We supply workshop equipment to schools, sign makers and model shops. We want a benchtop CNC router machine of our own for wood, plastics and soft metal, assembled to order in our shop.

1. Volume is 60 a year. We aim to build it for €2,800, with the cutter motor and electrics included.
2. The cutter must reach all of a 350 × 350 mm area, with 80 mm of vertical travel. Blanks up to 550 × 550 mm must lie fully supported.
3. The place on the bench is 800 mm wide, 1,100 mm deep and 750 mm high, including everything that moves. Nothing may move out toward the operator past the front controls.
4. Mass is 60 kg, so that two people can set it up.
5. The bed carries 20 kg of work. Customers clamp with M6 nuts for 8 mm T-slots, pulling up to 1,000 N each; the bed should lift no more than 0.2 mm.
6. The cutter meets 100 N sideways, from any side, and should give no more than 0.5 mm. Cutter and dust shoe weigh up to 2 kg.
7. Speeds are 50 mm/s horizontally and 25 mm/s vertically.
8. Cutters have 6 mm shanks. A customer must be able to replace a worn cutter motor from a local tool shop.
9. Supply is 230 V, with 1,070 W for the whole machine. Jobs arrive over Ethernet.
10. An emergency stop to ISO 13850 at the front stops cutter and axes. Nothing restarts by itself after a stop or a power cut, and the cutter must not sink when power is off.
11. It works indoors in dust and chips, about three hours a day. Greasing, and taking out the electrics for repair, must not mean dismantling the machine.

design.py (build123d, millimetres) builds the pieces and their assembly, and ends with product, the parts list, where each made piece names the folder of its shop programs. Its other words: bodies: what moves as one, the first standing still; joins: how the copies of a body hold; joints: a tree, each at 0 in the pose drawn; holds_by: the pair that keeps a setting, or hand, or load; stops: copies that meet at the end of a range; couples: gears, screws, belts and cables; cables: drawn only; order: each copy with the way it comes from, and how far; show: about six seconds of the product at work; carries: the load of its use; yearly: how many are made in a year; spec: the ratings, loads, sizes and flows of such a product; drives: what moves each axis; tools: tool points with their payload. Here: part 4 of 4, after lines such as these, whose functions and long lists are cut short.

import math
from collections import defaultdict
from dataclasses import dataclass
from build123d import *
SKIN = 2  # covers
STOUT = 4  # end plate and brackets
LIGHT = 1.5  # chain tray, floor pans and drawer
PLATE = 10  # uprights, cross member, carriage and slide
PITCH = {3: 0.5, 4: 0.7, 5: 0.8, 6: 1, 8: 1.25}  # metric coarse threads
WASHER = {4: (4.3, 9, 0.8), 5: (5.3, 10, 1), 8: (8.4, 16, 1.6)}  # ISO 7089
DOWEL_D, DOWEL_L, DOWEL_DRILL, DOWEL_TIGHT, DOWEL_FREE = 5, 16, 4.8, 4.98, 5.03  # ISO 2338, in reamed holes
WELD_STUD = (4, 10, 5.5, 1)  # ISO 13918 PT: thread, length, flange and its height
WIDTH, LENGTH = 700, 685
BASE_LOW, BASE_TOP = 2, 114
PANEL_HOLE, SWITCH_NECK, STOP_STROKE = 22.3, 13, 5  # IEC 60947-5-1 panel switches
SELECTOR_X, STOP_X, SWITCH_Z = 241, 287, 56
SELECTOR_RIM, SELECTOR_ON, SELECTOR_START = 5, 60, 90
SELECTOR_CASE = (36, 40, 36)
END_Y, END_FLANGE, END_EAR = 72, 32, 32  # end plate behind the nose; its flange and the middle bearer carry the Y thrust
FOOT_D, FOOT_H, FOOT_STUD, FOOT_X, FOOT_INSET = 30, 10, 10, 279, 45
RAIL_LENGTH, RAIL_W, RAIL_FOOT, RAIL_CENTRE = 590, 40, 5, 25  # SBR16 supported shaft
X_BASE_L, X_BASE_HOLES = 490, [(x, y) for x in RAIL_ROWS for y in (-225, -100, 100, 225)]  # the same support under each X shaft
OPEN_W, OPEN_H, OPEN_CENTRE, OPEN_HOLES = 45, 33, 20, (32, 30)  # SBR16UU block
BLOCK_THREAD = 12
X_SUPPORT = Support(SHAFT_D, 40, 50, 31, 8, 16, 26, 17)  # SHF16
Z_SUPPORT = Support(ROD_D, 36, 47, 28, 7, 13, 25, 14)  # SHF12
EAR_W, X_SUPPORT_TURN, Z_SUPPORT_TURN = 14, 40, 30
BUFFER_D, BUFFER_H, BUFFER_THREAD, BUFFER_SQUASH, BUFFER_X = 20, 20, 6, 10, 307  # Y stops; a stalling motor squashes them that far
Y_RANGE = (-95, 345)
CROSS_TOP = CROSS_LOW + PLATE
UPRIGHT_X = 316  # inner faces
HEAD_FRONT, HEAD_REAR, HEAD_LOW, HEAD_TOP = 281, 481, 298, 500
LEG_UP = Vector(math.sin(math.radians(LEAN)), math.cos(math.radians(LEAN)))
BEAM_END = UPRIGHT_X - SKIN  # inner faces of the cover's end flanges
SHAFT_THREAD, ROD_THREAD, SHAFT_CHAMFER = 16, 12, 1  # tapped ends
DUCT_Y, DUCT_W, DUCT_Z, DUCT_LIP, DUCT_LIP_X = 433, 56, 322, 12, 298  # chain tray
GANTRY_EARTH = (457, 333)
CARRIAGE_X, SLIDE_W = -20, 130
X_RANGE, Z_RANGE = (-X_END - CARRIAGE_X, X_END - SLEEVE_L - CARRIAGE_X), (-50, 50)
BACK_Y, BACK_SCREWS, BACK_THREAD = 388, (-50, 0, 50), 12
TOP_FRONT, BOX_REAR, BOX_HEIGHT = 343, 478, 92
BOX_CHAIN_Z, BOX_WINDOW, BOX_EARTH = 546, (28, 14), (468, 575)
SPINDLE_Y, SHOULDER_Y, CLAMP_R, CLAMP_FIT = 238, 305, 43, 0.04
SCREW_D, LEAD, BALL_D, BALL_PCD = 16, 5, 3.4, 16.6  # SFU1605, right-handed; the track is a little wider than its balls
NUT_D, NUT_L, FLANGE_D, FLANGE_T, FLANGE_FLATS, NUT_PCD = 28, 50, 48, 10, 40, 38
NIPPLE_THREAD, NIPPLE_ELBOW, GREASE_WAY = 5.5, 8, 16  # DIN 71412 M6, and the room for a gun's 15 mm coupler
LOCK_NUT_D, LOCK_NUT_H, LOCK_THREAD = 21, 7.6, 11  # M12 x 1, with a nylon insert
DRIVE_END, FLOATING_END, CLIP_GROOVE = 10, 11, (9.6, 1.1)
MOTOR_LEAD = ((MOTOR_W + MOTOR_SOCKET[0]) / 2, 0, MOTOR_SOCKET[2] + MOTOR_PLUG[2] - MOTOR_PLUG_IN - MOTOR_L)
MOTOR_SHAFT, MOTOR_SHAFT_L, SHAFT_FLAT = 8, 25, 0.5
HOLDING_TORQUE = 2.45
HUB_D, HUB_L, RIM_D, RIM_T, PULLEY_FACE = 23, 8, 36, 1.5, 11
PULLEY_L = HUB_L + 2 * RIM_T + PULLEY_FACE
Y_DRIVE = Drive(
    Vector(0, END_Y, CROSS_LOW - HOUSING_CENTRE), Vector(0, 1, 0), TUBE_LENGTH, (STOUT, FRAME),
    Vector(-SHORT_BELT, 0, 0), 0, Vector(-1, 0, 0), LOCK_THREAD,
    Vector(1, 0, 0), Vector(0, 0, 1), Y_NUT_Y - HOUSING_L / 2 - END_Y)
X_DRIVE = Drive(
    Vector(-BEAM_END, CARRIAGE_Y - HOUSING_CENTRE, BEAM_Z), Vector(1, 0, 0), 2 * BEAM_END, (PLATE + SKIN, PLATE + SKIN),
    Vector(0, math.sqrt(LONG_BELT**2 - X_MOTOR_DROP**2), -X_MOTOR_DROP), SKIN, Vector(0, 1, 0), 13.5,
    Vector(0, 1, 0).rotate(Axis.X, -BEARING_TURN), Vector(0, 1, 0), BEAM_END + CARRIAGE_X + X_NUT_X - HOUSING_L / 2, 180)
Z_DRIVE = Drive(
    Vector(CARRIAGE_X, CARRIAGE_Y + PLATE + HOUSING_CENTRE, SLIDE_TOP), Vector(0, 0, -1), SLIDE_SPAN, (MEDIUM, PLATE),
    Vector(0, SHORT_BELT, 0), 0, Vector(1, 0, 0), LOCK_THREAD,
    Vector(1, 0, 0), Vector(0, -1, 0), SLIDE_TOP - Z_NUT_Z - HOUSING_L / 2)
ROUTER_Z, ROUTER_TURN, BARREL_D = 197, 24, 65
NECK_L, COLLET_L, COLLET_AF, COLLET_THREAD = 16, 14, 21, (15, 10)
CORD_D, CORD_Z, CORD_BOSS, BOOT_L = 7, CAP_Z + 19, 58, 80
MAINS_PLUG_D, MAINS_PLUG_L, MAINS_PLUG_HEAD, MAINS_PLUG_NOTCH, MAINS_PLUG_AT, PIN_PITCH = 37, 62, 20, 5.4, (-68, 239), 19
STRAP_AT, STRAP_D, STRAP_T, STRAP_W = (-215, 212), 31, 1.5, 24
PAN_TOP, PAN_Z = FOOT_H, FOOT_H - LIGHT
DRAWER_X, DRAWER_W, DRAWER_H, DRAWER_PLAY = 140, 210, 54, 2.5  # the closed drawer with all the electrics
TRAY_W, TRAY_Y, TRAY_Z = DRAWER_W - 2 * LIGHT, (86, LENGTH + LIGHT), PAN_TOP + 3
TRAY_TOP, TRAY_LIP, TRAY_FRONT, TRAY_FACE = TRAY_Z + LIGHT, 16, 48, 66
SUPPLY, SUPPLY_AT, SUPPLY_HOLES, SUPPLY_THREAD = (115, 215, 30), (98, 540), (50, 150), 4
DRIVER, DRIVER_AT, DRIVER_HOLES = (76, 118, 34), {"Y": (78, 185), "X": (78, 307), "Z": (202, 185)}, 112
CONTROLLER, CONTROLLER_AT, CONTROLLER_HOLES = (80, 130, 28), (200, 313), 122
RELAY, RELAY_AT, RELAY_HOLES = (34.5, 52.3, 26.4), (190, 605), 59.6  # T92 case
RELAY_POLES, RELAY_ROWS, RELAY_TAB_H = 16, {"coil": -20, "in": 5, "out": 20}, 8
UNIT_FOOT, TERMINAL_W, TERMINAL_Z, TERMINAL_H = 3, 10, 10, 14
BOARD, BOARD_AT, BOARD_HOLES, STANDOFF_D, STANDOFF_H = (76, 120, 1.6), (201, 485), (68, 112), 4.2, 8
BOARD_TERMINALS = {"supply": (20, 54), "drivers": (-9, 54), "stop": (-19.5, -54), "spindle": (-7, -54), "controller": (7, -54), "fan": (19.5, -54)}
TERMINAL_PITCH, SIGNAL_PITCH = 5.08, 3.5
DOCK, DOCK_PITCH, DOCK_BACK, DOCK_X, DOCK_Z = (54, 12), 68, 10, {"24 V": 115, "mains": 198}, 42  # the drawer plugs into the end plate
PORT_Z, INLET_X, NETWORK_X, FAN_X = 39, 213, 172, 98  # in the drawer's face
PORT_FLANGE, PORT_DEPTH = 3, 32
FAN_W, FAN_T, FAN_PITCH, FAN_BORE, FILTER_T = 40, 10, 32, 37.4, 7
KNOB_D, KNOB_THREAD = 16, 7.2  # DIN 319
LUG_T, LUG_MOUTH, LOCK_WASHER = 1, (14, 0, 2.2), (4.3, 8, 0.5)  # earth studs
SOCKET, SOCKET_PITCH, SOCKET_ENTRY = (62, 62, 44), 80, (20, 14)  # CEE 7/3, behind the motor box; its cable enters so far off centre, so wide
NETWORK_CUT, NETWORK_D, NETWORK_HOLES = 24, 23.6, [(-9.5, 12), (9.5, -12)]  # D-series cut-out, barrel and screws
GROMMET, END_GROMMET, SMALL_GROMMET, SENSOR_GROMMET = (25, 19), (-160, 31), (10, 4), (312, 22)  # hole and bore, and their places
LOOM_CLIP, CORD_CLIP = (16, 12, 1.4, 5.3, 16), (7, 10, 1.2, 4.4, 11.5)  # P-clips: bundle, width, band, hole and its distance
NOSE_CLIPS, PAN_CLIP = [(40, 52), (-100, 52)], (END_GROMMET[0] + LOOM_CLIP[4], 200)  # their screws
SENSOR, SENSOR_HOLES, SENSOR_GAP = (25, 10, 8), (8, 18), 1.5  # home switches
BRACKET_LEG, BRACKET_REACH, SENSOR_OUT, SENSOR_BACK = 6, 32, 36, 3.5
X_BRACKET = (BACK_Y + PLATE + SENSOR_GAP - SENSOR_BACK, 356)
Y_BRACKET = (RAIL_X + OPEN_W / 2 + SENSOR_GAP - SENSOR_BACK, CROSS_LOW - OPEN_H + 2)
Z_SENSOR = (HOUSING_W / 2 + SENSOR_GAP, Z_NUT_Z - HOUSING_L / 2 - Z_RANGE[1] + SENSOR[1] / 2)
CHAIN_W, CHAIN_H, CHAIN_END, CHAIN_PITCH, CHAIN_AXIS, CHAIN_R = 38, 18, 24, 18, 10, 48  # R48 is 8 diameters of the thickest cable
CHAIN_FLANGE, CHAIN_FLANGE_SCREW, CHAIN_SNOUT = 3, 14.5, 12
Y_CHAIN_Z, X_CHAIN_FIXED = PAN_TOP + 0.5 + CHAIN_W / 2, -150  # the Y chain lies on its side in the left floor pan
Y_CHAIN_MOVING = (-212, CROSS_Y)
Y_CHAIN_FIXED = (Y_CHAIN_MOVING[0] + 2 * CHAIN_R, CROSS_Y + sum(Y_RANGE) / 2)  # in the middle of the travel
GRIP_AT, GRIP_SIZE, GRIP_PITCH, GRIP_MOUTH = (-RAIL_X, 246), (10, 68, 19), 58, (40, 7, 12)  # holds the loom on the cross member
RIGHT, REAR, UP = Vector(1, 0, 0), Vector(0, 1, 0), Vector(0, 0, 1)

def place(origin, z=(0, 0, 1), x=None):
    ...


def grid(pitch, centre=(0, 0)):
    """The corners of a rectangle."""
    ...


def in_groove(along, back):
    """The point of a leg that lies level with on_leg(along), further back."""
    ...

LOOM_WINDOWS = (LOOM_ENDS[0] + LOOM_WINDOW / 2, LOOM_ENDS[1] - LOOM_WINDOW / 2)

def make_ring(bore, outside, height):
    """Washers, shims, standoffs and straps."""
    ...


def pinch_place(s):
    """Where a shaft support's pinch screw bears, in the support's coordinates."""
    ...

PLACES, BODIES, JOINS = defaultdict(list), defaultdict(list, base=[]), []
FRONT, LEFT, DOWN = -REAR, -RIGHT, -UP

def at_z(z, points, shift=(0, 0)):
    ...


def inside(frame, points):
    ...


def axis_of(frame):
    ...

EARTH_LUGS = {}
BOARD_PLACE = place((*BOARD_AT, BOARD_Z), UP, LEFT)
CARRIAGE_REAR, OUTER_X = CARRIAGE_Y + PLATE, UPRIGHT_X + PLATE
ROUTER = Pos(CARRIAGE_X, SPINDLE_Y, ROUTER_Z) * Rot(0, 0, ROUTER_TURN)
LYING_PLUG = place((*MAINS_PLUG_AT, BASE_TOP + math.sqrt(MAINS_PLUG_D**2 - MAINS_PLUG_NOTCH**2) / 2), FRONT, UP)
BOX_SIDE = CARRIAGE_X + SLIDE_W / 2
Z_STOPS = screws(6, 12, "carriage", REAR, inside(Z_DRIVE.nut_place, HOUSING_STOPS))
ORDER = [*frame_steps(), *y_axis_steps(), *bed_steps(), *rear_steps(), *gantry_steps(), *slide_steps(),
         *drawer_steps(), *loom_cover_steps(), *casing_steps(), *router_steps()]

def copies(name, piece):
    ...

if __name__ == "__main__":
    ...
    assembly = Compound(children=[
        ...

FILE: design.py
        *copies("Washer M4", make_ring(*WASHER[4])),  # Washer M4
        *copies("Washer M5", make_ring(*WASHER[5])),  # Washer M5
        *copies("Washer M8", make_ring(*WASHER[8])),  # Washer M8
    ])


# ================================================================ cables
BEND = 3.02  # radius, in diameters
MAINS_D, WIRE_D, POWER_D, MOTOR_D, FLEX_D, SIGNAL_D, SENSOR_D, THIN_D = 5.5, 2.5, 6.5, 5, 6, 4, 3, 2  # whatever runs in a chain is chain-rated
LINK_D = 1.6  # 0.34 mm2, between the contacts of the stop circuit
GREY, EARTH, RUBBER, RED = "grey plastic", "#8fb81e plastic", "black rubber", "red plastic"


def run(body, d, *corners):
    """Straight lengths on one body, with rounded corners."""
    points = [Vector(c) for c in corners]
    ways = [(b - a).normalized() for a, b in zip(points, points[1:])]
    through = [(points[0], ways[0])]
    for corner, before, after in zip(points[1:], ways, ways[1:]):
        cut = BEND * d * math.tan(math.radians(before.get_angle(after)) / 2)
        through += [(corner - before * cut, before), (corner + after * cut, after)]
    return [[body, list(p), list(way)] for p, way in through + [(points[-1], ways[-1])]]


def cable(d, finish, *runs):
    return {"d": d, "finish": finish, "through": [point for points in runs for point in points]}


def fixed_cable(d, finish, *corners):
    return cable(d, finish, run("base", d, *corners))


FLOOR, STRIP_Z = TRAY_TOP + 2.5, TRAY_TOP + TERMINAL_Z  # on the tray, and into the units' terminal strips
SIGNAL_Z, FEED_Z, UNDER_LID = 46, 51, 58.5  # levels at which the drawer's cables cross
AISLE_X = (SUPPLY_AT[0] + SUPPLY[0] / 2 + BOARD_AT[0] - BOARD[0] / 2) / 2


def into(terminal, out):
    """From a point ahead of a terminal into it."""
    return [Vector(terminal) + out, Vector(terminal)]


def from_above(terminal, z):
    return into(terminal, UP * (z - Vector(terminal).Z))


def at_lug(stud, k, out):
    return inside(EARTH_LUGS[stud][k], into(LUG_MOUTH, RIGHT * out))


def supply_pole(k):
    """0 to 2 plus, 3 to 5 minus, 6 earth, 7 neutral, 8 live."""
    return Vector(SUPPLY_AT[0] + 9.5 * (k - 4), SUPPLY_AT[1] - SUPPLY[1] / 2 + 7, TRAY_TOP + 17)


def relay_tab(row, side):
    return Vector(RELAY_AT[0] + side * RELAY_POLES / 2, RELAY_AT[1] + RELAY_ROWS[row], TRAY_TOP + RELAY[2] + RELAY_TAB_H / 2)


def at_board(terminal, out, shift=0):
    x, y = BOARD_TERMINALS[terminal]
    return inside(BOARD_PLACE, into((x - shift, y, BOARD[2] + 3.5), REAR * math.copysign(out, y)))


def at_driver(axis, along, z):
    x, y = DRIVER_AT[axis]
    return from_above((x + math.copysign(DRIVER[0] + TERMINAL_W, DRAWER_X - x) / 2, y + along, STRIP_Z + TERMINAL_H / 2), z)


def controller_pole(along):
    return Vector(CONTROLLER_AT[0] - (CONTROLLER[0] + TERMINAL_W) / 2, CONTROLLER_AT[1] + along, STRIP_Z)


def at_plug(kind, x, out):
    return into((DOCK_X[kind] + x, TRAY_Y[0] + DOCK_BACK, DOCK_Z), REAR * out)


def at_dock(kind, x, y, z=0):
    """From a point of the nose into the back of a drawer socket."""
    return [(DOCK_X[kind] + x, depth, DOCK_Z + z) for depth in (y, END_Y - STOUT - DOCK_BACK)]


def at_motor(drive, out):
    return inside(drive.motor_place, into(MOTOR_LEAD, UP * out))


def drawer_cables():
    def lane(k, y):
        """From a pole of the mains plug along the right-hand wall, clear of the 24 V."""
        x = DRAWER_X + 82 + 3 * k
        return [*at_plug("mains", 6 * k - 12, 8)[::-1], (x, 128, UNDER_LID), (x, y, UNDER_LID)]

    inlet, cables = Vector(INLET_X, TRAY_Y[1] - PORT_DEPTH, PORT_Z + 3), []
    for k, (side, finish) in enumerate(((-1, "blue plastic"), (1, "brown plastic"))):
        pole, tab = supply_pole(7 + k), relay_tab("in", side)
        cables += [fixed_cable(WIRE_D, finish, *lane(4 + k, 618 + 4 * k), *into(inlet + RIGHT * (7 * side), FRONT * 9)),
                   fixed_cable(WIRE_D, finish, *lane(k, 420 + 4 * k), (pole.X, 420 + 4 * k, UNDER_LID), (pole.X, 420 + 4 * k, pole.Z), pole),
                   fixed_cable(WIRE_D, finish, *from_above(pole, UNDER_LID)[::-1], *from_above(tab, UNDER_LID)),
                   fixed_cable(WIRE_D, finish, *lane(2 + k, 610 + 15 * k), *from_above(relay_tab("out", side), UNDER_LID))]
    earth = supply_pole(6)
    cables += [fixed_cable(WIRE_D, EARTH, *at_lug("tray", 0, 8)[::-1], *into(inlet + UP * 4, FRONT * 10)),
               fixed_cable(WIRE_D, EARTH, *at_lug("tray", 1, 9)[::-1], (212, 568, 54), (earth.X, 480, 54), *from_above(earth, 54)),
               fixed_cable(WIRE_D, EARTH, *lane(6, 560), *at_lug("tray", 2, 9)),
               fixed_cable(POWER_D, RED, *into(supply_pole(2), FRONT * 32)[::-1], *at_board("supply", 24)),
               fixed_cable(SIGNAL_D, RED, *at_board("controller", 21)[::-1], (AISLE_X, 560, 21), (AISLE_X, 400, 21), (136, 384, 21),
                           *into(controller_pole(42) + LEFT * (TERMINAL_W / 2), LEFT * 14)),
               *[fixed_cable(THIN_D, finish, *at_board("fan", 11, side * SIGNAL_PITCH / 2)[::-1],
                             *[(x, y, 31 + side) for x, y in ((AISLE_X, 570), (AISLE_X, 650), (140, 664))],
                             *into((FAN_X + FAN_W / 2, LENGTH - FAN_T / 2, 31 + side), RIGHT * 8)) for side, finish in ((-1, RED), (1, "black plastic"))],
               fixed_cable(SENSOR_D, GREY, *at_board("stop", 27)[::-1], (AISLE_X, 566, FLOOR), (AISLE_X, 400, FLOOR), (142, 380, FLOOR), (142, 150, FLOOR),
                           *at_plug("24 V", 22, 12)),
               *[fixed_cable(THIN_D, GREY, *at_board("spindle", 12, side * SIGNAL_PITCH / 2)[::-1], (200 + 4 * side, 556, 48), (relay_tab("coil", side).X, 574, 55),
                             *from_above(relay_tab("coil", side), 55)) for side in (-1, 1)],
               fixed_cable(MOTOR_D, GREY, *into(controller_pole(-45) + LEFT * (TERMINAL_W / 2), LEFT * 17)[::-1], (133, 140, STRIP_Z), *at_plug("24 V", 14, 12))]
    for k, (axis, along, feed, signal, pole) in enumerate((("X", -6, 25, 0, -20), ("Y", -28, 0, 25, -8), ("Z", -38, 0, 25, 4))):
        start, aisle, across = at_board("drivers", 16, 2 * TERMINAL_PITCH * (k - 1)), 121 + 8 * k, 392 - 6 * k
        corners = [(start[0].X, across), (aisle, across), *([(aisle, 250)] if axis != "X" else [])]
        cables += [fixed_cable(MOTOR_D, RED, *start[::-1], *at_z(FEED_Z, corners), *at_driver(axis, feed, FEED_Z)),
                   fixed_cable(SIGNAL_D, GREY, *from_above(controller_pole(along) + UP * (TERMINAL_H / 2), SIGNAL_Z)[::-1], *at_driver(axis, signal, SIGNAL_Z)),
                   fixed_cable(MOTOR_D, RUBBER, *at_driver(axis, -25, UNDER_LID)[::-1], (DOCK_X["24 V"] + pole, 130, UNDER_LID), *at_plug("24 V", pole, 8))]
    network = Vector(CONTROLLER_AT[0] - 22, CONTROLLER_AT[1] + CONTROLLER_HOLES / 2 - 9, STRIP_Z)
    return [*cables, fixed_cable(MOTOR_D, "blue plastic", *into(network, REAR * 16)[::-1], (AISLE_X, 402, PORT_Z), (AISLE_X, 622, PORT_Z),
                                 *into((NETWORK_X, LENGTH + PORT_FLANGE - PORT_DEPTH, PORT_Z), FRONT * 10))]


def in_bundle(kind, pole, u, v):
    """From a drawer socket through the nose's clips and the grommet; u and v give the cable's place in the bundle."""
    (right, y), (left, _) = NOSE_CLIPS
    x, y, z = END_GROMMET[0] + u, y - LOOM_CLIP[4] + u, BASE_LOW + STOUT + LOOM_CLIP[2] + LOOM_CLIP[0] / 2 + v
    return [*at_dock(kind, pole, y, v / 2)[::-1], (right + 14, y, z), (left - 12, y, z), (x, y, END_GROMMET[1] + v), (x, END_Y + 20, END_GROMMET[1] + v)]


def nose_cables():
    selector, stop = SELECTOR_X - SELECTOR_CASE[0] / 2, Vector(STOP_X, SWITCH_NECK + 24, SWITCH_Z - 19)
    sensor = Vector(Y_BRACKET[0] + SENSOR_BACK + SENSOR[0], END_Y + SENSOR_OUT, Y_BRACKET[1] + STOUT + SENSOR[2] / 2)
    (x, z), start = SENSOR_GROMMET, Vector(SELECTOR_X, 42, SWITCH_Z - SELECTOR_CASE[1] / 2)
    stop_top, stop_return = Vector(stop.X, stop.Y, 2 * SWITCH_Z - stop.Z), Vector(stop.X - 5, start.Y, stop.Z)
    return [*[fixed_cable(MAINS_D, RUBBER, *at_dock("mains", pole, y)[::-1], (selector, y, DOCK_Z)) for pole, y in ((7, 38), (0, 24))],
            fixed_cable(WIRE_D, EARTH, *at_dock("mains", -8, 46)[::-1], (190, 46, 66), *at_lug("frame", 0, 9)),
            fixed_cable(WIRE_D, EARTH, *at_lug("frame", 2, 9)[::-1], (180, 54, 96), (330, 54, 96), (333, 46, 76), *at_lug("nose", 0, 9)),
            *[fixed_cable(SENSOR_D, GREY, *at_dock("24 V", pole, end.Y)[::-1], (DOCK_X["24 V"] + pole, end.Y, low), (end.X, end.Y, low), end)
              for pole, low, end in ((12, 12, stop + RIGHT * 5), (16, 16, stop + LEFT * 5), (20, 16, start))],
            *[fixed_cable(LINK_D, GREY, a, a + out * 8, b + out * 8, b)
              for a, b, out in ((stop_top + RIGHT * 5, stop_top + LEFT * 5, UP), (stop_return, start + RIGHT * 10, DOWN))],
            fixed_cable(SENSOR_D, GREY, *at_dock("24 V", 24, 47)[::-1], (DOCK_X["24 V"] + 24, 47, z), (x, 47, z), (x, sensor.Y, z), (sensor.X + 13, sensor.Y, z),
                        *into(sensor, RIGHT * 13)),
            fixed_cable(MOTOR_D, RUBBER, *in_bundle("24 V", 1, -3.1, 3.1), (END_GROMMET[0], 106, 46), *at_motor(Y_DRIVE, 18))]


X_CHAIN_Z, CHAIN_MOUTH = DUCT_Z + LIGHT + CHAIN_AXIS, BOX_SIDE + CHAIN_SNOUT
Y_CHAIN_RUNS = (Y_RANGE[1] - Y_RANGE[0]) / 2 + BUFFER_SQUASH  # both straight runs together
Y_LOOP = (Y_CHAIN_FIXED[1] + Y_CHAIN_MOVING[1] + CHAIN_END + Y_CHAIN_RUNS) / 2
X_LOOP, X_LOOP_R = 97, 100  # 580 of chain; at the right-hand stop its lower run lifts, and its loop closes to the chain's own radius


def y_chain(lane):
    (fixed, start), (moving, end), z = Y_CHAIN_FIXED, Y_CHAIN_MOVING, Y_CHAIN_Z + lane
    return [["base", [fixed, start + CHAIN_END / 2, z], list(REAR)], ["base", [fixed, Y_LOOP, z], list(REAR)], ["base", [fixed - CHAIN_R, Y_LOOP + CHAIN_R, z], list(LEFT)],
            ["base", [moving, Y_LOOP, z], list(FRONT)], ["gantry", [moving, end + CHAIN_END / 2, z], list(FRONT)]]


def x_chain(lane):
    y = DUCT_Y + lane
    return [["gantry", [X_CHAIN_FIXED + CHAIN_END / 2, y, X_CHAIN_Z], list(RIGHT)], ["carriage", [X_LOOP, y, X_CHAIN_Z], list(RIGHT)],
            ["carriage", [X_LOOP + X_LOOP_R, y, X_CHAIN_Z + X_LOOP_R], list(UP)], ["slide", [BOX_SIDE + 80, y, BOX_CHAIN_Z - 30], [-0.75, 0, 0.65]],
            ["slide", [CHAIN_MOUTH, y, BOX_CHAIN_Z], list(LEFT)]]


def loom(d, start, lane, back, depth, *on_gantry):
    """From the grommet through the floor's clip and the Y chain, over the cross member and up the left leg; lane, back and depth keep the cables side by side."""
    x, _, z = start[-1]
    floor, level = z - END_GROMMET[1] + PAN_TOP + LOOM_CLIP[2] + LOOM_CLIP[0] / 2, Y_CHAIN_Z + lane
    riser, groove, over = (Y_CHAIN_MOVING[0], Y_CHAIN_MOVING[1] - 41 + lane), depth - OUTER_X, CROSS_TOP + GRIP_MOUTH[2]
    y = in_groove((over - HEAD_LOW) / LEG_UP.Y, back)[0]
    return [*run("base", d, *start, (x, PAN_CLIP[1] - 15, floor), (x, PAN_CLIP[1] + 15, floor), (x, PAN_CLIP[1] + 60, level),
                 *into((*Y_CHAIN_FIXED, level), FRONT * 30)), *y_chain(lane),
            *run("gantry", d, (*Y_CHAIN_MOVING, level), (*riser, level), (*riser, over), (GRIP_AT[0] + 14, y, over), (groove, y, over),
                 (groove, *in_groove(LOOM_WINDOWS[1] - 3, back)), *on_gantry)]


def gantry_cables():
    x_sensor = Vector(SENSOR_OUT - UPRIGHT_X, X_BRACKET[0] + SENSOR_BACK + SENSOR[0], X_BRACKET[1] - STOUT - SENSOR[2] / 2)
    z_sensor = Vector(CARRIAGE_X + Z_SENSOR[0] + SENSOR[0], BACK_Y - SENSOR[2] / 2, Z_SENSOR[1])
    in_box, behind = BOX_SIDE - 14, BACK_Y + PLATE + 2

    def out_of_leg(x, along, back):
        return (x, *in_groove(along, back))

    def along_tray(lane):
        return into((X_CHAIN_FIXED, DUCT_Y + lane, X_CHAIN_Z), LEFT * 50)

    def to_box(d, lane, x, *corners):
        return [*x_chain(lane), *run("slide", d, (CHAIN_MOUTH - 5, DUCT_Y + lane, BOX_CHAIN_Z), (x, DUCT_Y + lane, BOX_CHAIN_Z), *corners)]

    earth = [*at_lug("frame", 1, 9)[::-1], (70, 36, 60), *in_bundle("mains", 0, 0, 6.5)[2:]]
    return [cable(FLEX_D, RUBBER, loom(FLEX_D, in_bundle("24 V", -11, 3.1, -3.1), -11.5, -5.2, 3.5, out_of_leg(-299, 40, -5.2), (-301, DUCT_Y - 4, 338), *along_tray(-4)),
                  to_box(FLEX_D, -4, BOX_SIDE - 8, *at_motor(Z_DRIVE, 24))),
            cable(FLEX_D, RUBBER, loom(FLEX_D, in_bundle("24 V", -18, 3.1, 3.1), 0.5, 5.2, 3.5, out_of_leg(-307, 36, 5.2), (-307, 375, 341), (-307, 466, 341),
                                       *at_motor(X_DRIVE, 53))),
            cable(FLEX_D, RUBBER, loom(FLEX_D, in_bundle("mains", -18, -3.1, -3.1), 6.5, 20.3, 3.5, out_of_leg(-305, 35, 20.3), (-305, DUCT_Y + 4, 331), *along_tray(4)),
                  to_box(FLEX_D, 4, BOX_SIDE - 9, (CARRIAGE_X + SOCKET_ENTRY[0], BOX_REAR - SKIN - 1, BOX_CHAIN_Z))),
            cable(SENSOR_D, GREY, loom(SENSOR_D, in_bundle("24 V", 7, -6.4, 0), -4, 0, 1.8, out_of_leg(-309, 44, 0), (-305, 375, 348), (-305, x_sensor.Y + 12, 348),
                                       *into(x_sensor, REAR * 12))),
            cable(SENSOR_D, GREY, loom(SENSOR_D, in_bundle("24 V", -24, 6.4, 0), -7, 0, 5.2, out_of_leg(-301, 46, 0), (-297, DUCT_Y - 9, 342), *along_tray(-9)),
                  to_box(SENSOR_D, -9, in_box, (in_box, behind, 470), (in_box, behind, 400), (BOX_SIDE + 9, behind, 380), *into(z_sensor, RIGHT * 20))),
            cable(WIRE_D, EARTH, loom(WIRE_D, earth, 11.5, 25.5, 3.5, out_of_leg(-310, 36, 25.5), (-310, 420, GANTRY_EARTH[1]), *at_lug("gantry", 0, 9))),
            cable(WIRE_D, EARTH, run("gantry", WIRE_D, *at_lug("gantry", 1, 9)[::-1], (-290, DUCT_Y + 12, 353), (-255, DUCT_Y + 14, X_CHAIN_Z), *along_tray(11)),
                  to_box(WIRE_D, 11, BOX_SIDE - 10, *at_lug("box", 0, 10))),
            *[cable(CHAIN_H, "black plastic", chain(s * (CHAIN_W - CHAIN_H) / 2)) for chain in (y_chain, x_chain) for s in (-1, 1)]]


def router_cord():
    guard, lying = ROUTER * place((-CORD_BOSS - BOOT_L, 0, CORD_Z), LEFT), BASE_TOP + CORD_D / 2 + 0.5
    hanging = [["slide", list(guard.position), list(axis_of(guard))], ["slide", [-161, 138, 307]], ["slide", [-159, 95, 253]],
               ["base", [-145, 76, 196]], ["base", [-138, 96, 146]], ["base", [-145, 150, lying + 3]], ["base", [-170, 195, lying + 4]]]
    hank = []
    for turn, (left, right, spread, lift) in enumerate(((86, 125, 40, 1), (92, 105, 34, 14), (82, 115, 24, 28))):
        (x, y), z, high, low = STRAP_AT, BASE_TOP + STRAP_D / 2 + 9 * (turn - 1), lying + lift, lying + lift / 2 + 1
        hank += [["base", [x, y - 5.5, z], list(LEFT)], ["base", [x - 0.6 * left, y - 0.8 * spread, high]], ["base", [x - left, y, high], list(REAR)],
                 ["base", [x - 0.6 * left, y + 0.8 * spread, high]], ["base", [x, y + 5.5, z], list(RIGHT)], ["base", [x + 0.6 * right, y + spread + 15, low]],
                 ["base", [x + right, y + 20, low], list(FRONT)], ["base", [x + 0.6 * right, y - spread + 15, low]]]
    tail = (LYING_PLUG * Pos(0, 0, MAINS_PLUG_L)).position
    return cable(CORD_D, "black rubber", hanging, hank[:-1], [["base", [tail.X - 30, tail.Y - 22, tail.Z], list(RIGHT)], ["base", list(tail), list(REAR)]])


# ================================================================ product
STEEL, SHEET, YELLOW, BLACK = "mild steel S235", "steel DC01", "#f5a00a paint", "#1d1f23 paint"
TRIM_ROUTER = "trim router motor 230 V 710 W, 11000-33000 rpm, double insulated, 65 mm barrel"
STEPPER = "stepper motor NEMA 23 57 x 82, D shaft 8 x 25, 2.45 N m, 4 A, with its 4-pole plug"
X_RAIL = f"supported shaft SBR16 x {2 * BEAM_END} on a base of {X_BASE_L}, hard-chromed, ends tapped M8"
THRUST_BEARING = "angular contact ball bearing 7001 AC 2RS, 12 x 28 x 8, matched for a light preload"
STOP_BUTTON = "emergency stop button 22 mm, twist to release, 2 NC, 10 A"
SELECTOR = "rotary mains switch 22 mm, 0 - I - START with spring return to I, 2 poles and a start contact, 230 V 10 A, with terminal cover"
MAINS_PLUG = "moulded plug CEE 7/17 of the router's cord"


def made(material, finish, *names):
    return {name: {"folder": name.lower().replace(" ", "_"), "material": material, "finish": finish} for name in names}


def bought(what, material, finish, grams, threads=()):
    return {"bought": what, "material": material, "finish": finish, "grams": grams, **({"threads": list(threads)} if threads else {})}


def thread(d, start, end, male=False, pitch=None):
    return {"male": male, "d": d, "pitch": pitch or PITCH[d], "from": list(start), "to": list(end)}


def tapped(m, points, depth):
    return [thread(m, (*p, 0), (*p, depth)) for p in points]


def support_threads(s):
    pinch = pinch_place(s).position
    return [thread(4, (-0.75, pinch.Y, pinch.Z), (-EAR_W / 2, pinch.Y, pinch.Z))]


def pulley_threads(bore):
    return [thread(4, way * (bore / 2) + UP * (HUB_L / 2), way * (HUB_D / 2) + UP * (HUB_L / 2)) for way in (RIGHT, REAR)]


def ball_screw_unit(axis, drive):
    length = drive.span + drive.pulley + PULLEY_L - 3
    name = f"ball screw SFU1605 x {length:.0f} with nut, ends machined"
    lock = thread(12, (0, 0, 0), (0, 0, -LOCK_THREAD), male=True, pitch=1)
    grease = thread(6, (0, -FLANGE_FLATS / 2, -FLANGE_T / 2), (0, NIPPLE_THREAD + 2 - FLANGE_FLATS / 2, -FLANGE_T / 2))
    return {f"{axis} ball screw": bought(name, "steel C45", "steel", round(1.35 * length), [lock]),
            f"{axis} ball nut": bought(name, "bearing steel 100Cr6", "steel", 200, [grease])}


SWITCH_THREAD = [thread(22, (0, 0, 0), (0, 0, -SWITCH_NECK), male=True, pitch=1)]
FASTENERS = {"Cap screw": ("ISO4762", "blackened steel"), "Locking nut": ("ISO7040", "zinc steel"), "Button screw": ("ISO7380", "zinc steel"),
             "Set screw": ("ISO4026", "blackened steel"), "Washer": ("ISO7089", "zinc steel"), "Nut": ("ISO4032", "zinc steel"), "Clinch nut": ("CLINCH", "zinc steel")}
PIECES = {
    **made(SHEET, YELLOW, "Loom cover", "Motor box"),
    **made("aluminium 5052-H32", YELLOW, "Side panel", "Front panel", "Corner tab"),
    **made(STEEL, YELLOW, "End plate", "Rear panel", "Bed bearer", "Tube plug", "Cross member", "Left upright", "Right upright",
           "Carriage plate", "Back plate", "Top plate", "Spindle plate"),
    **made(SHEET, BLACK, "Beam cover"),
    **made("aluminium 5052-H32", BLACK, "Chain tray"),
    **made("ABS", "black plastic", "X belt cover", "Z belt cover"),
    **made(STEEL, BLACK, "Sensor bracket", "Chain anchor"),
    **made(STEEL, "blackened steel", "Fixed flange", "Floating flange"),
    **made("free-cutting steel 11SMnPb30", "blackened steel", "Bearing spacer"),
    **made("aluminium 5052-H32", "aluminium", "Electrical tray", "Drawer lid", "Floor pan"),
    **made("aluminium 6063-T6", "aluminium", "Bed strip"),
    **made("aluminium 6061-T6", "aluminium", "Rail bed", "Nut housing", "X nut housing", "Stop sleeve"),
    **made("hardened shaft steel", "chrome", "Z rod"),
    **made("rubber NBR", "black rubber", "Buffer ring"),
    **made("FR4", "green plastic", "Relay board"),
    **{name: {"bought": f"{standard} {name.split()[-1]}", "finish": finish}
       for name in PLACES for kind, (standard, finish) in FASTENERS.items() if name.startswith(f"{kind} M")},
    **{f"Bearing 6000 {ring} ring": {"bought": "BEARING 6000"} for ring in ("inner", "outer")},
    **{f"Bearing 7001 {ring} ring": bought(THRUST_BEARING, "bearing steel 100Cr6", "steel", grams) for ring, grams in (("inner", 6), ("outer", 15))},
    "Shim": bought("shim ring 20 x 28 x 0.5, steel, DIN 988", SHEET, "steel", 1.2),
    "Lock nut": bought("self-locking shaft nut GUK 1, M12x1, nylon insert", "steel C45", "zinc steel", 11, [thread(12, (0, 0, 0), (0, 0, LOCK_NUT_H), pitch=1)]),
    "Standoff": {"bought": f"STANDOFF M3x{STANDOFF_H}"},
    "Dowel": {"bought": f"ISO2338 {DOWEL_D}x{DOWEL_L}"},
    "Weld stud": bought("weld stud ISO 13918 PT M4x10", STEEL, "copper", 1, [thread(4, (0, 0, 2), (0, 0, WELD_STUD[1]), male=True)]),
    **{name: bought(f"grease nipple DIN 71412 {form} M6", "free-cutting steel 11SMnPb30", "zinc steel", grams, [thread(6, (0, 0, 0), (0, 0, -NIPPLE_THREAD), male=True)])
       for name, form, grams in (("Grease nipple", "A", 3.1), ("Elbow grease nipple", "C", 8.3))},
    "Foot": bought("rubber foot with stud 30 x 10, M6 x 10, 40 kg", "rubber", "black rubber", 19, [thread(6, (0, 0, 0), (0, 0, FOOT_STUD), male=True)]),
    "Circlip": bought("shaft circlip DIN 471 10 x 1, groove 9.6 x 1.1", "spring steel", "blackened steel", 0.3),
    "Slot nut": bought("toothed T-slot nut, slot 6, M5, conductive", STEEL, "zinc steel", 3.7, [thread(5, (0, 0, -0.9), (0, 0, 4))]),
    "Buffer": bought("rubber buffer mount 20 x 20 M6, two tapped holes", "rubber", "black rubber", 17, tapped(6, [(0, 0)], BUFFER_THREAD)),
    **{name: bought(f"rubber grommet for a {hole} mm hole, {hole} x {bore}, {STOUT} mm panel", "rubber", "black rubber", grams) | {"flexible": True}
       for name, (hole, bore), grams in (("Grommet", GROMMET, 2.5), ("Small grommet", SMALL_GROMMET, 0.5))},
    "Earth lug": bought("crimp ring terminal M4, 1.5 mm2", "copper", "tin", 1),
    "Lock washer": bought("serrated lock washer DIN 6798 A 4.3", "spring steel", "zinc steel", 0.14),
    "Y rail": bought(f"supported shaft SBR16 x {RAIL_LENGTH}, hard-chromed", "hardened shaft steel", "chrome", 1510),
    "X shaft": bought(X_RAIL, "hardened shaft steel", "chrome", 975,
                      [thread(8, (0, 0, 0), (0, 0, SHAFT_THREAD)), thread(8, (0, 0, 2 * BEAM_END), (0, 0, 2 * BEAM_END - SHAFT_THREAD))]),
    "X shaft base": bought(X_RAIL, "aluminium 6063-T6", "aluminium", 520),
    **{f"{axis} block": bought("open linear ball bearing block SBR16UU", "aluminium 6063-T6", "aluminium", 150, tapped(5, grid(OPEN_HOLES), BLOCK_THREAD)) for axis in "XY"},
    "Z block": bought("linear ball bearing block SC12UU", "aluminium 6063-T6", "aluminium", 102),
    "X shaft support": bought("flanged shaft support SHF16", "aluminium 6063-T6", "aluminium", 27, support_threads(X_SUPPORT)),
    "Z rod support": bought("flanged shaft support SHF12", "aluminium 6063-T6", "aluminium", 15, support_threads(Z_SUPPORT)),
    **ball_screw_unit("X", X_DRIVE), **ball_screw_unit("Y", Y_DRIVE), **ball_screw_unit("Z", Z_DRIVE),
    "Stepper case": bought(STEPPER, "electrical steel M400-50A", "black paint", 1140),
    "Stepper shaft": bought(STEPPER, "stainless steel 303", "steel", 11),
    "Stepper plug": bought(STEPPER, "PA6", "white plastic", 2),
    "Screw pulley": bought("timing pulley HTD 5M, 20 teeth, bore 10", "steel C45", "steel", 90, pulley_threads(DRIVE_END)),
    "Motor pulley": bought("timing pulley HTD 5M, 20 teeth, bore 8", "steel C45", "steel", 95, pulley_threads(MOTOR_SHAFT)),
    "Short belt": bought("timing belt HTD 240-5M-9", "rubber CR", "black rubber", 9),
    "Long belt": bought("timing belt HTD 340-5M-9", "rubber CR", "black rubber", 12),
    "Router barrel": bought(TRIM_ROUTER, "aluminium A380", "aluminium", 1020),
    "Router cap": bought(TRIM_ROUTER, "PA6-GF30", "#2c5866 plastic", 200),
    "Router brush cap": bought(TRIM_ROUTER, "bakelite", "black plastic", 3),
    "Router switch": bought(TRIM_ROUTER, "PA6", "#b82a2e plastic", 4),
    "Router lock button": bought(TRIM_ROUTER, "PA6", "dark grey plastic", 1),
    "Router cord guard": bought(TRIM_ROUTER, "PVC", "black rubber", 10),
    "Router spindle": bought(TRIM_ROUTER, "steel C45", "blackened steel", 20,
                             [thread(COLLET_THREAD[0], (0, 0, -0.5), (0, 0, -0.5 - COLLET_THREAD[1]), male=True, pitch=1)]),
    "Collet nut": bought("collet nut M15x1", "steel C45", "blackened steel", 19, [thread(COLLET_THREAD[0], (0, 0, -1.5), (0, 0, -1.5 - COLLET_THREAD[1]), pitch=1)]),
    "Router plug": bought(MAINS_PLUG, "PVC", "black plastic", 35),
    "Plug pin": bought(MAINS_PLUG, "brass C360", "nickel", 3),
    "Cord strap": bought("hook-and-loop cable strap", "fabric", "#d22c30 plastic", 3),
    "Stop body": bought(STOP_BUTTON, "PA6", "black plastic", 15, SWITCH_THREAD),
    "Stop head": bought(STOP_BUTTON, "ABS", "#c8202c plastic", 12),
    "Stop contacts": bought(STOP_BUTTON, "PA6", "dark grey plastic", 28),
    "Selector body": bought(SELECTOR, "PA6", "black plastic", 10, SWITCH_THREAD),
    "Selector bezel": bought(SELECTOR, "zinc", "chrome", 8),
    "Selector handle": bought(SELECTOR, "PA6", "black plastic", 6),
    "Selector contacts": bought(SELECTOR, "PA6", "dark grey plastic", 55),
    "Switch nut": bought("ring nut M22x1", "PA6", "black plastic", 2, [thread(22, (0, 0, 0), (0, 0, -6), pitch=1)]),
    "Power supply": bought("enclosed switching power supply 230 V to 24 V 15 A, 360 W, with fan", "aluminium 5052-H32", "aluminium", 780,
                           tapped(4, grid(SUPPLY_HOLES), SUPPLY_THREAD)),
    "Stepper driver": bought("stepper driver 24 V, 4 A rms, 5.6 A peak", "aluminium 6063-T6", "black paint", 230),
    "Motion controller": bought("Ethernet motion controller, 3 axes, 24 V", "aluminium 6063-T6", "blue paint", 200),
    "Spindle relay": bought("power relay T92, flange mount, 2 poles, 250 V 30 A, coil 24 V 1.7 W", "PBT-GF30", "black plastic", 86),
    "Mains inlet": bought("mains inlet IEC 60320 C14 with fuse T8A", "PA6", "black plastic", 18),
    "Router socket": bought("surface socket CEE 7/3, 230 V 16 A", "PA6", "black plastic", 90),
    **{f"Drawer {half} {kind}": bought(f"blind-mate drawer connector, {half}, {poles}", "PBT-GF30 V0", "black plastic", 30) for half in ("plug", "socket")
       for kind, poles in (("24 V", "26 poles, machined size 20 contacts, 50 V 7.5 A"), ("mains", "6 poles and a leading earth, 250 V 16 A"))},
    "Drawer knob": bought("ball knob DIN 319 C 16 M4", "bakelite", "black plastic", 3, tapped(4, [(0, 0)], KNOB_THREAD)),
    "Fan": bought("axial fan 40 x 40 x 10, 24 V 1.5 W", "PBT-GF30", "black plastic", 15),
    "Fan filter": bought("filter guard 40 x 40 with mat", "PA6", "black plastic", 8, tapped(3, grid((FAN_PITCH, FAN_PITCH)), FILTER_T - 1)),
    "Network coupler": bought("panel coupler RJ45, D series", "zinc", "nickel", 30, tapped(3, NETWORK_HOLES, -STOUT)),
    "Home switch": bought("inductive proximity switch 24 V, NPN, factor 1: 3 mm on steel and on aluminium", "PBT-GF30", "black plastic", 8),
    "Cord grip": bought("cord grip, saddle type, for a flat loom 40 x 7", "PA6", "black plastic", 8),
    "Loom clip": bought("cable clamp, P-clip 16", "PA6", "black plastic", 2),
    "Cord clip": bought("cable clamp, P-clip 7", "PA6", "black plastic", 1),
    "Chain foot": bought("drag chain end bracket 10 x 30, flat, with tie comb", "PA6-GF30", "black plastic", 6),
    "Chain flange": bought("drag chain end bracket 10 x 30, flanged, with tie comb", "PA6-GF30", "black plastic", 9),
}

AXES = {"Y": ("base", "gantry", REAR, Y_RANGE, Y_DRIVE, "Short belt-1", 50), "X": ("gantry", "carriage", RIGHT, X_RANGE, X_DRIVE, "Long belt-1", 50),
        "Z": ("carriage", "slide", UP, Z_RANGE, Z_DRIVE, "Short belt-2", 25)}
STALL_THRUST = round(0.9 * 2 * math.pi * HOLDING_TORQUE / (LEAD / 1000))
JOINTS, COUPLES, DRIVES = [], [], []

for n, (axis, (fixed, moving, way, travel, drive, belt, speed)) in enumerate(AXES.items(), 1):
    carrier = moving if axis == "Z" else fixed  # the Z screw travels with the slide
    JOINTS += [{"name": axis, "type": "slide", "on": fixed, "moves": moving, "at": list(drive.nut_place.position), "axis": list(way), "range": list(travel)},
               *[{"name": f"{axis} {part}", "type": "hinge", "on": carrier, "moves": f"{axis} {part}", "at": list(at), "axis": list(drive.along)}
                 for part, at in (("screw", drive.origin), ("rotor", drive.origin + drive.to_motor))]]
    COUPLES += [{"follows": f"{axis} screw", "drive": axis, "ratio": -360 / LEAD, "between": [f"{axis} ball screw-1", f"{axis} ball nut-1"], "unit": True},
                {"follows": f"{axis} rotor", "drive": f"{axis} screw", "between": [f"Motor pulley-{n}", f"Screw pulley-{n}"], "belt": belt}]
    DRIVES.append({"joint": axis, "by": [f"Stepper case-{n}", f"Stepper shaft-{n}"], "rated": STALL_THRUST // 2, "peak": STALL_THRUST, "speed": speed, "brake": False})
COLLET = [CARRIAGE_X, SPINDLE_Y, ROUTER_Z - NECK_L - COLLET_L]

product = {
    "name": "Benchtop CNC router",
    "yearly": 60,
    "pieces": PIECES,
    "bodies": dict(BODIES),
    "joins": JOINS,
    "joints": [*JOINTS,
               {"name": "spindle", "type": "hinge", "on": "slide", "moves": "spindle", "at": COLLET, "axis": list(DOWN)},
               {"name": "selector", "type": "hinge", "on": "base", "moves": "selector", "at": [SELECTOR_X, 0, SWITCH_Z], "axis": list(REAR), "range": [0, SELECTOR_START],
                "holds_by": ["Selector handle-1", "Selector body-1"]},
               {"name": "stop button", "type": "slide", "on": "base", "moves": "stop button", "at": [STOP_X, 0, SWITCH_Z], "axis": list(REAR), "range": [0, STOP_STROKE],
                "holds_by": ["Stop head-1", "Stop body-1"]}],
    "couples": COUPLES,
    "stops": [{"joint": axis, "at": end, "between": between} for axis, ends in (
        ("Y", (["Cross member-1", "Buffer-1"], ["Cross member-1", "Buffer-3"])), ("X", (["X block-1", "Buffer ring-1"], ["X block-3", "Buffer ring-2"])),
        ("Z", (["Back plate-1", Z_STOPS["put"][0]], ["Back plate-1", Z_STOPS["put"][0]]))) for end, between in zip(AXES[axis][3], ends)],
    "drives": [*DRIVES, {"joint": "spindle", "by": ["Router barrel-1", "Router spindle-1"], "rated": 0.15, "peak": 0.4, "speed": 33000 * 6, "brake": False}],
    "tools": [{"on": "Router spindle-1", "at": COLLET, "payload_kg": 2}],
    "carries": [{"on": ["Bed strip-3", "Bed strip-4", "Bed strip-5"], "newtons": 200}],
    # 230 V, 5 A: inlet and its fuse, drawer connector, selector (both poles), back to the supply and, through both poles of the spindle relay
    # and both chains, to the router's socket on the slide. The router is double insulated.
    # Earth: inlet to the tray's stud, on to the supply and, by the connector's leading pin, to the router's socket and the end plate's stud;
    # from there to the nose, the left upright and the motor box. Bed strips, bearers and the other panels are bonded through their screws' bare seats.
    # 24 V, 15 A: supply to the relay board. F1 and the inrush relays K1 and K2, in series, feed the three drivers (3 A each);
    # F2 feeds the controller, the drawer's fan and the coils.
    # X, Y and Z motors: four cores of 0.5 mm2 from their drivers, 4 A a phase and 5.6 at the peak. Step and direction come from the controller.
    # X, Y and Z home switches: three cores each to the controller's inputs. No brakes and no encoders.
    # Stop button: its two contacts, in series, feed the coils of K1, K2, K3 and the spindle relay, so it cuts the drivers and the router.
    # One link joins their upper terminals, and another leads from their return to the selector's start contact.
    # K3 holds itself: after a stop or a power cut nothing restarts until the selector is turned on to START. The controller reads the line between K1 and K2.
    "cables": [*drawer_cables(), *nose_cables(), *gantry_cables(), router_cord()],
    "order": ORDER,
    "show": [{"move": {"selector": SELECTOR_START}, "seconds": 0.3},
             {"move": {"selector": SELECTOR_ON}, "seconds": 0.2},
             {"move": {"X": 20, "Y": 130, "Z": 20, "spindle": 720}, "seconds": 1},
             {"move": {"Z": -40, "spindle": 1440}, "seconds": 0.7},
             {"move": {"X": 110, "spindle": 2160}, "seconds": 0.7, "steady": True},
             {"move": {"Y": 280, "spindle": 2880}, "seconds": 0.9, "steady": True},
             {"move": {"X": -150, "spindle": 3960}, "seconds": 1.2, "steady": True},
             {"move": {"Y": 130, "spindle": 4680}, "seconds": 0.9, "steady": True},
             {"move": {"Z": 30, "spindle": 5400}, "seconds": 0.6},
             {"move": {"X": 0, "Y": 0, "Z": 0}, "seconds": 1}],
    "spec": {"grams": 60000, "volts": 230, "watts": 1070,
             "loads": [{"on": "Router spindle-1", "newtons": 100, "way": list(way), "at": COLLET} for way in (RIGHT, REAR)]},
}
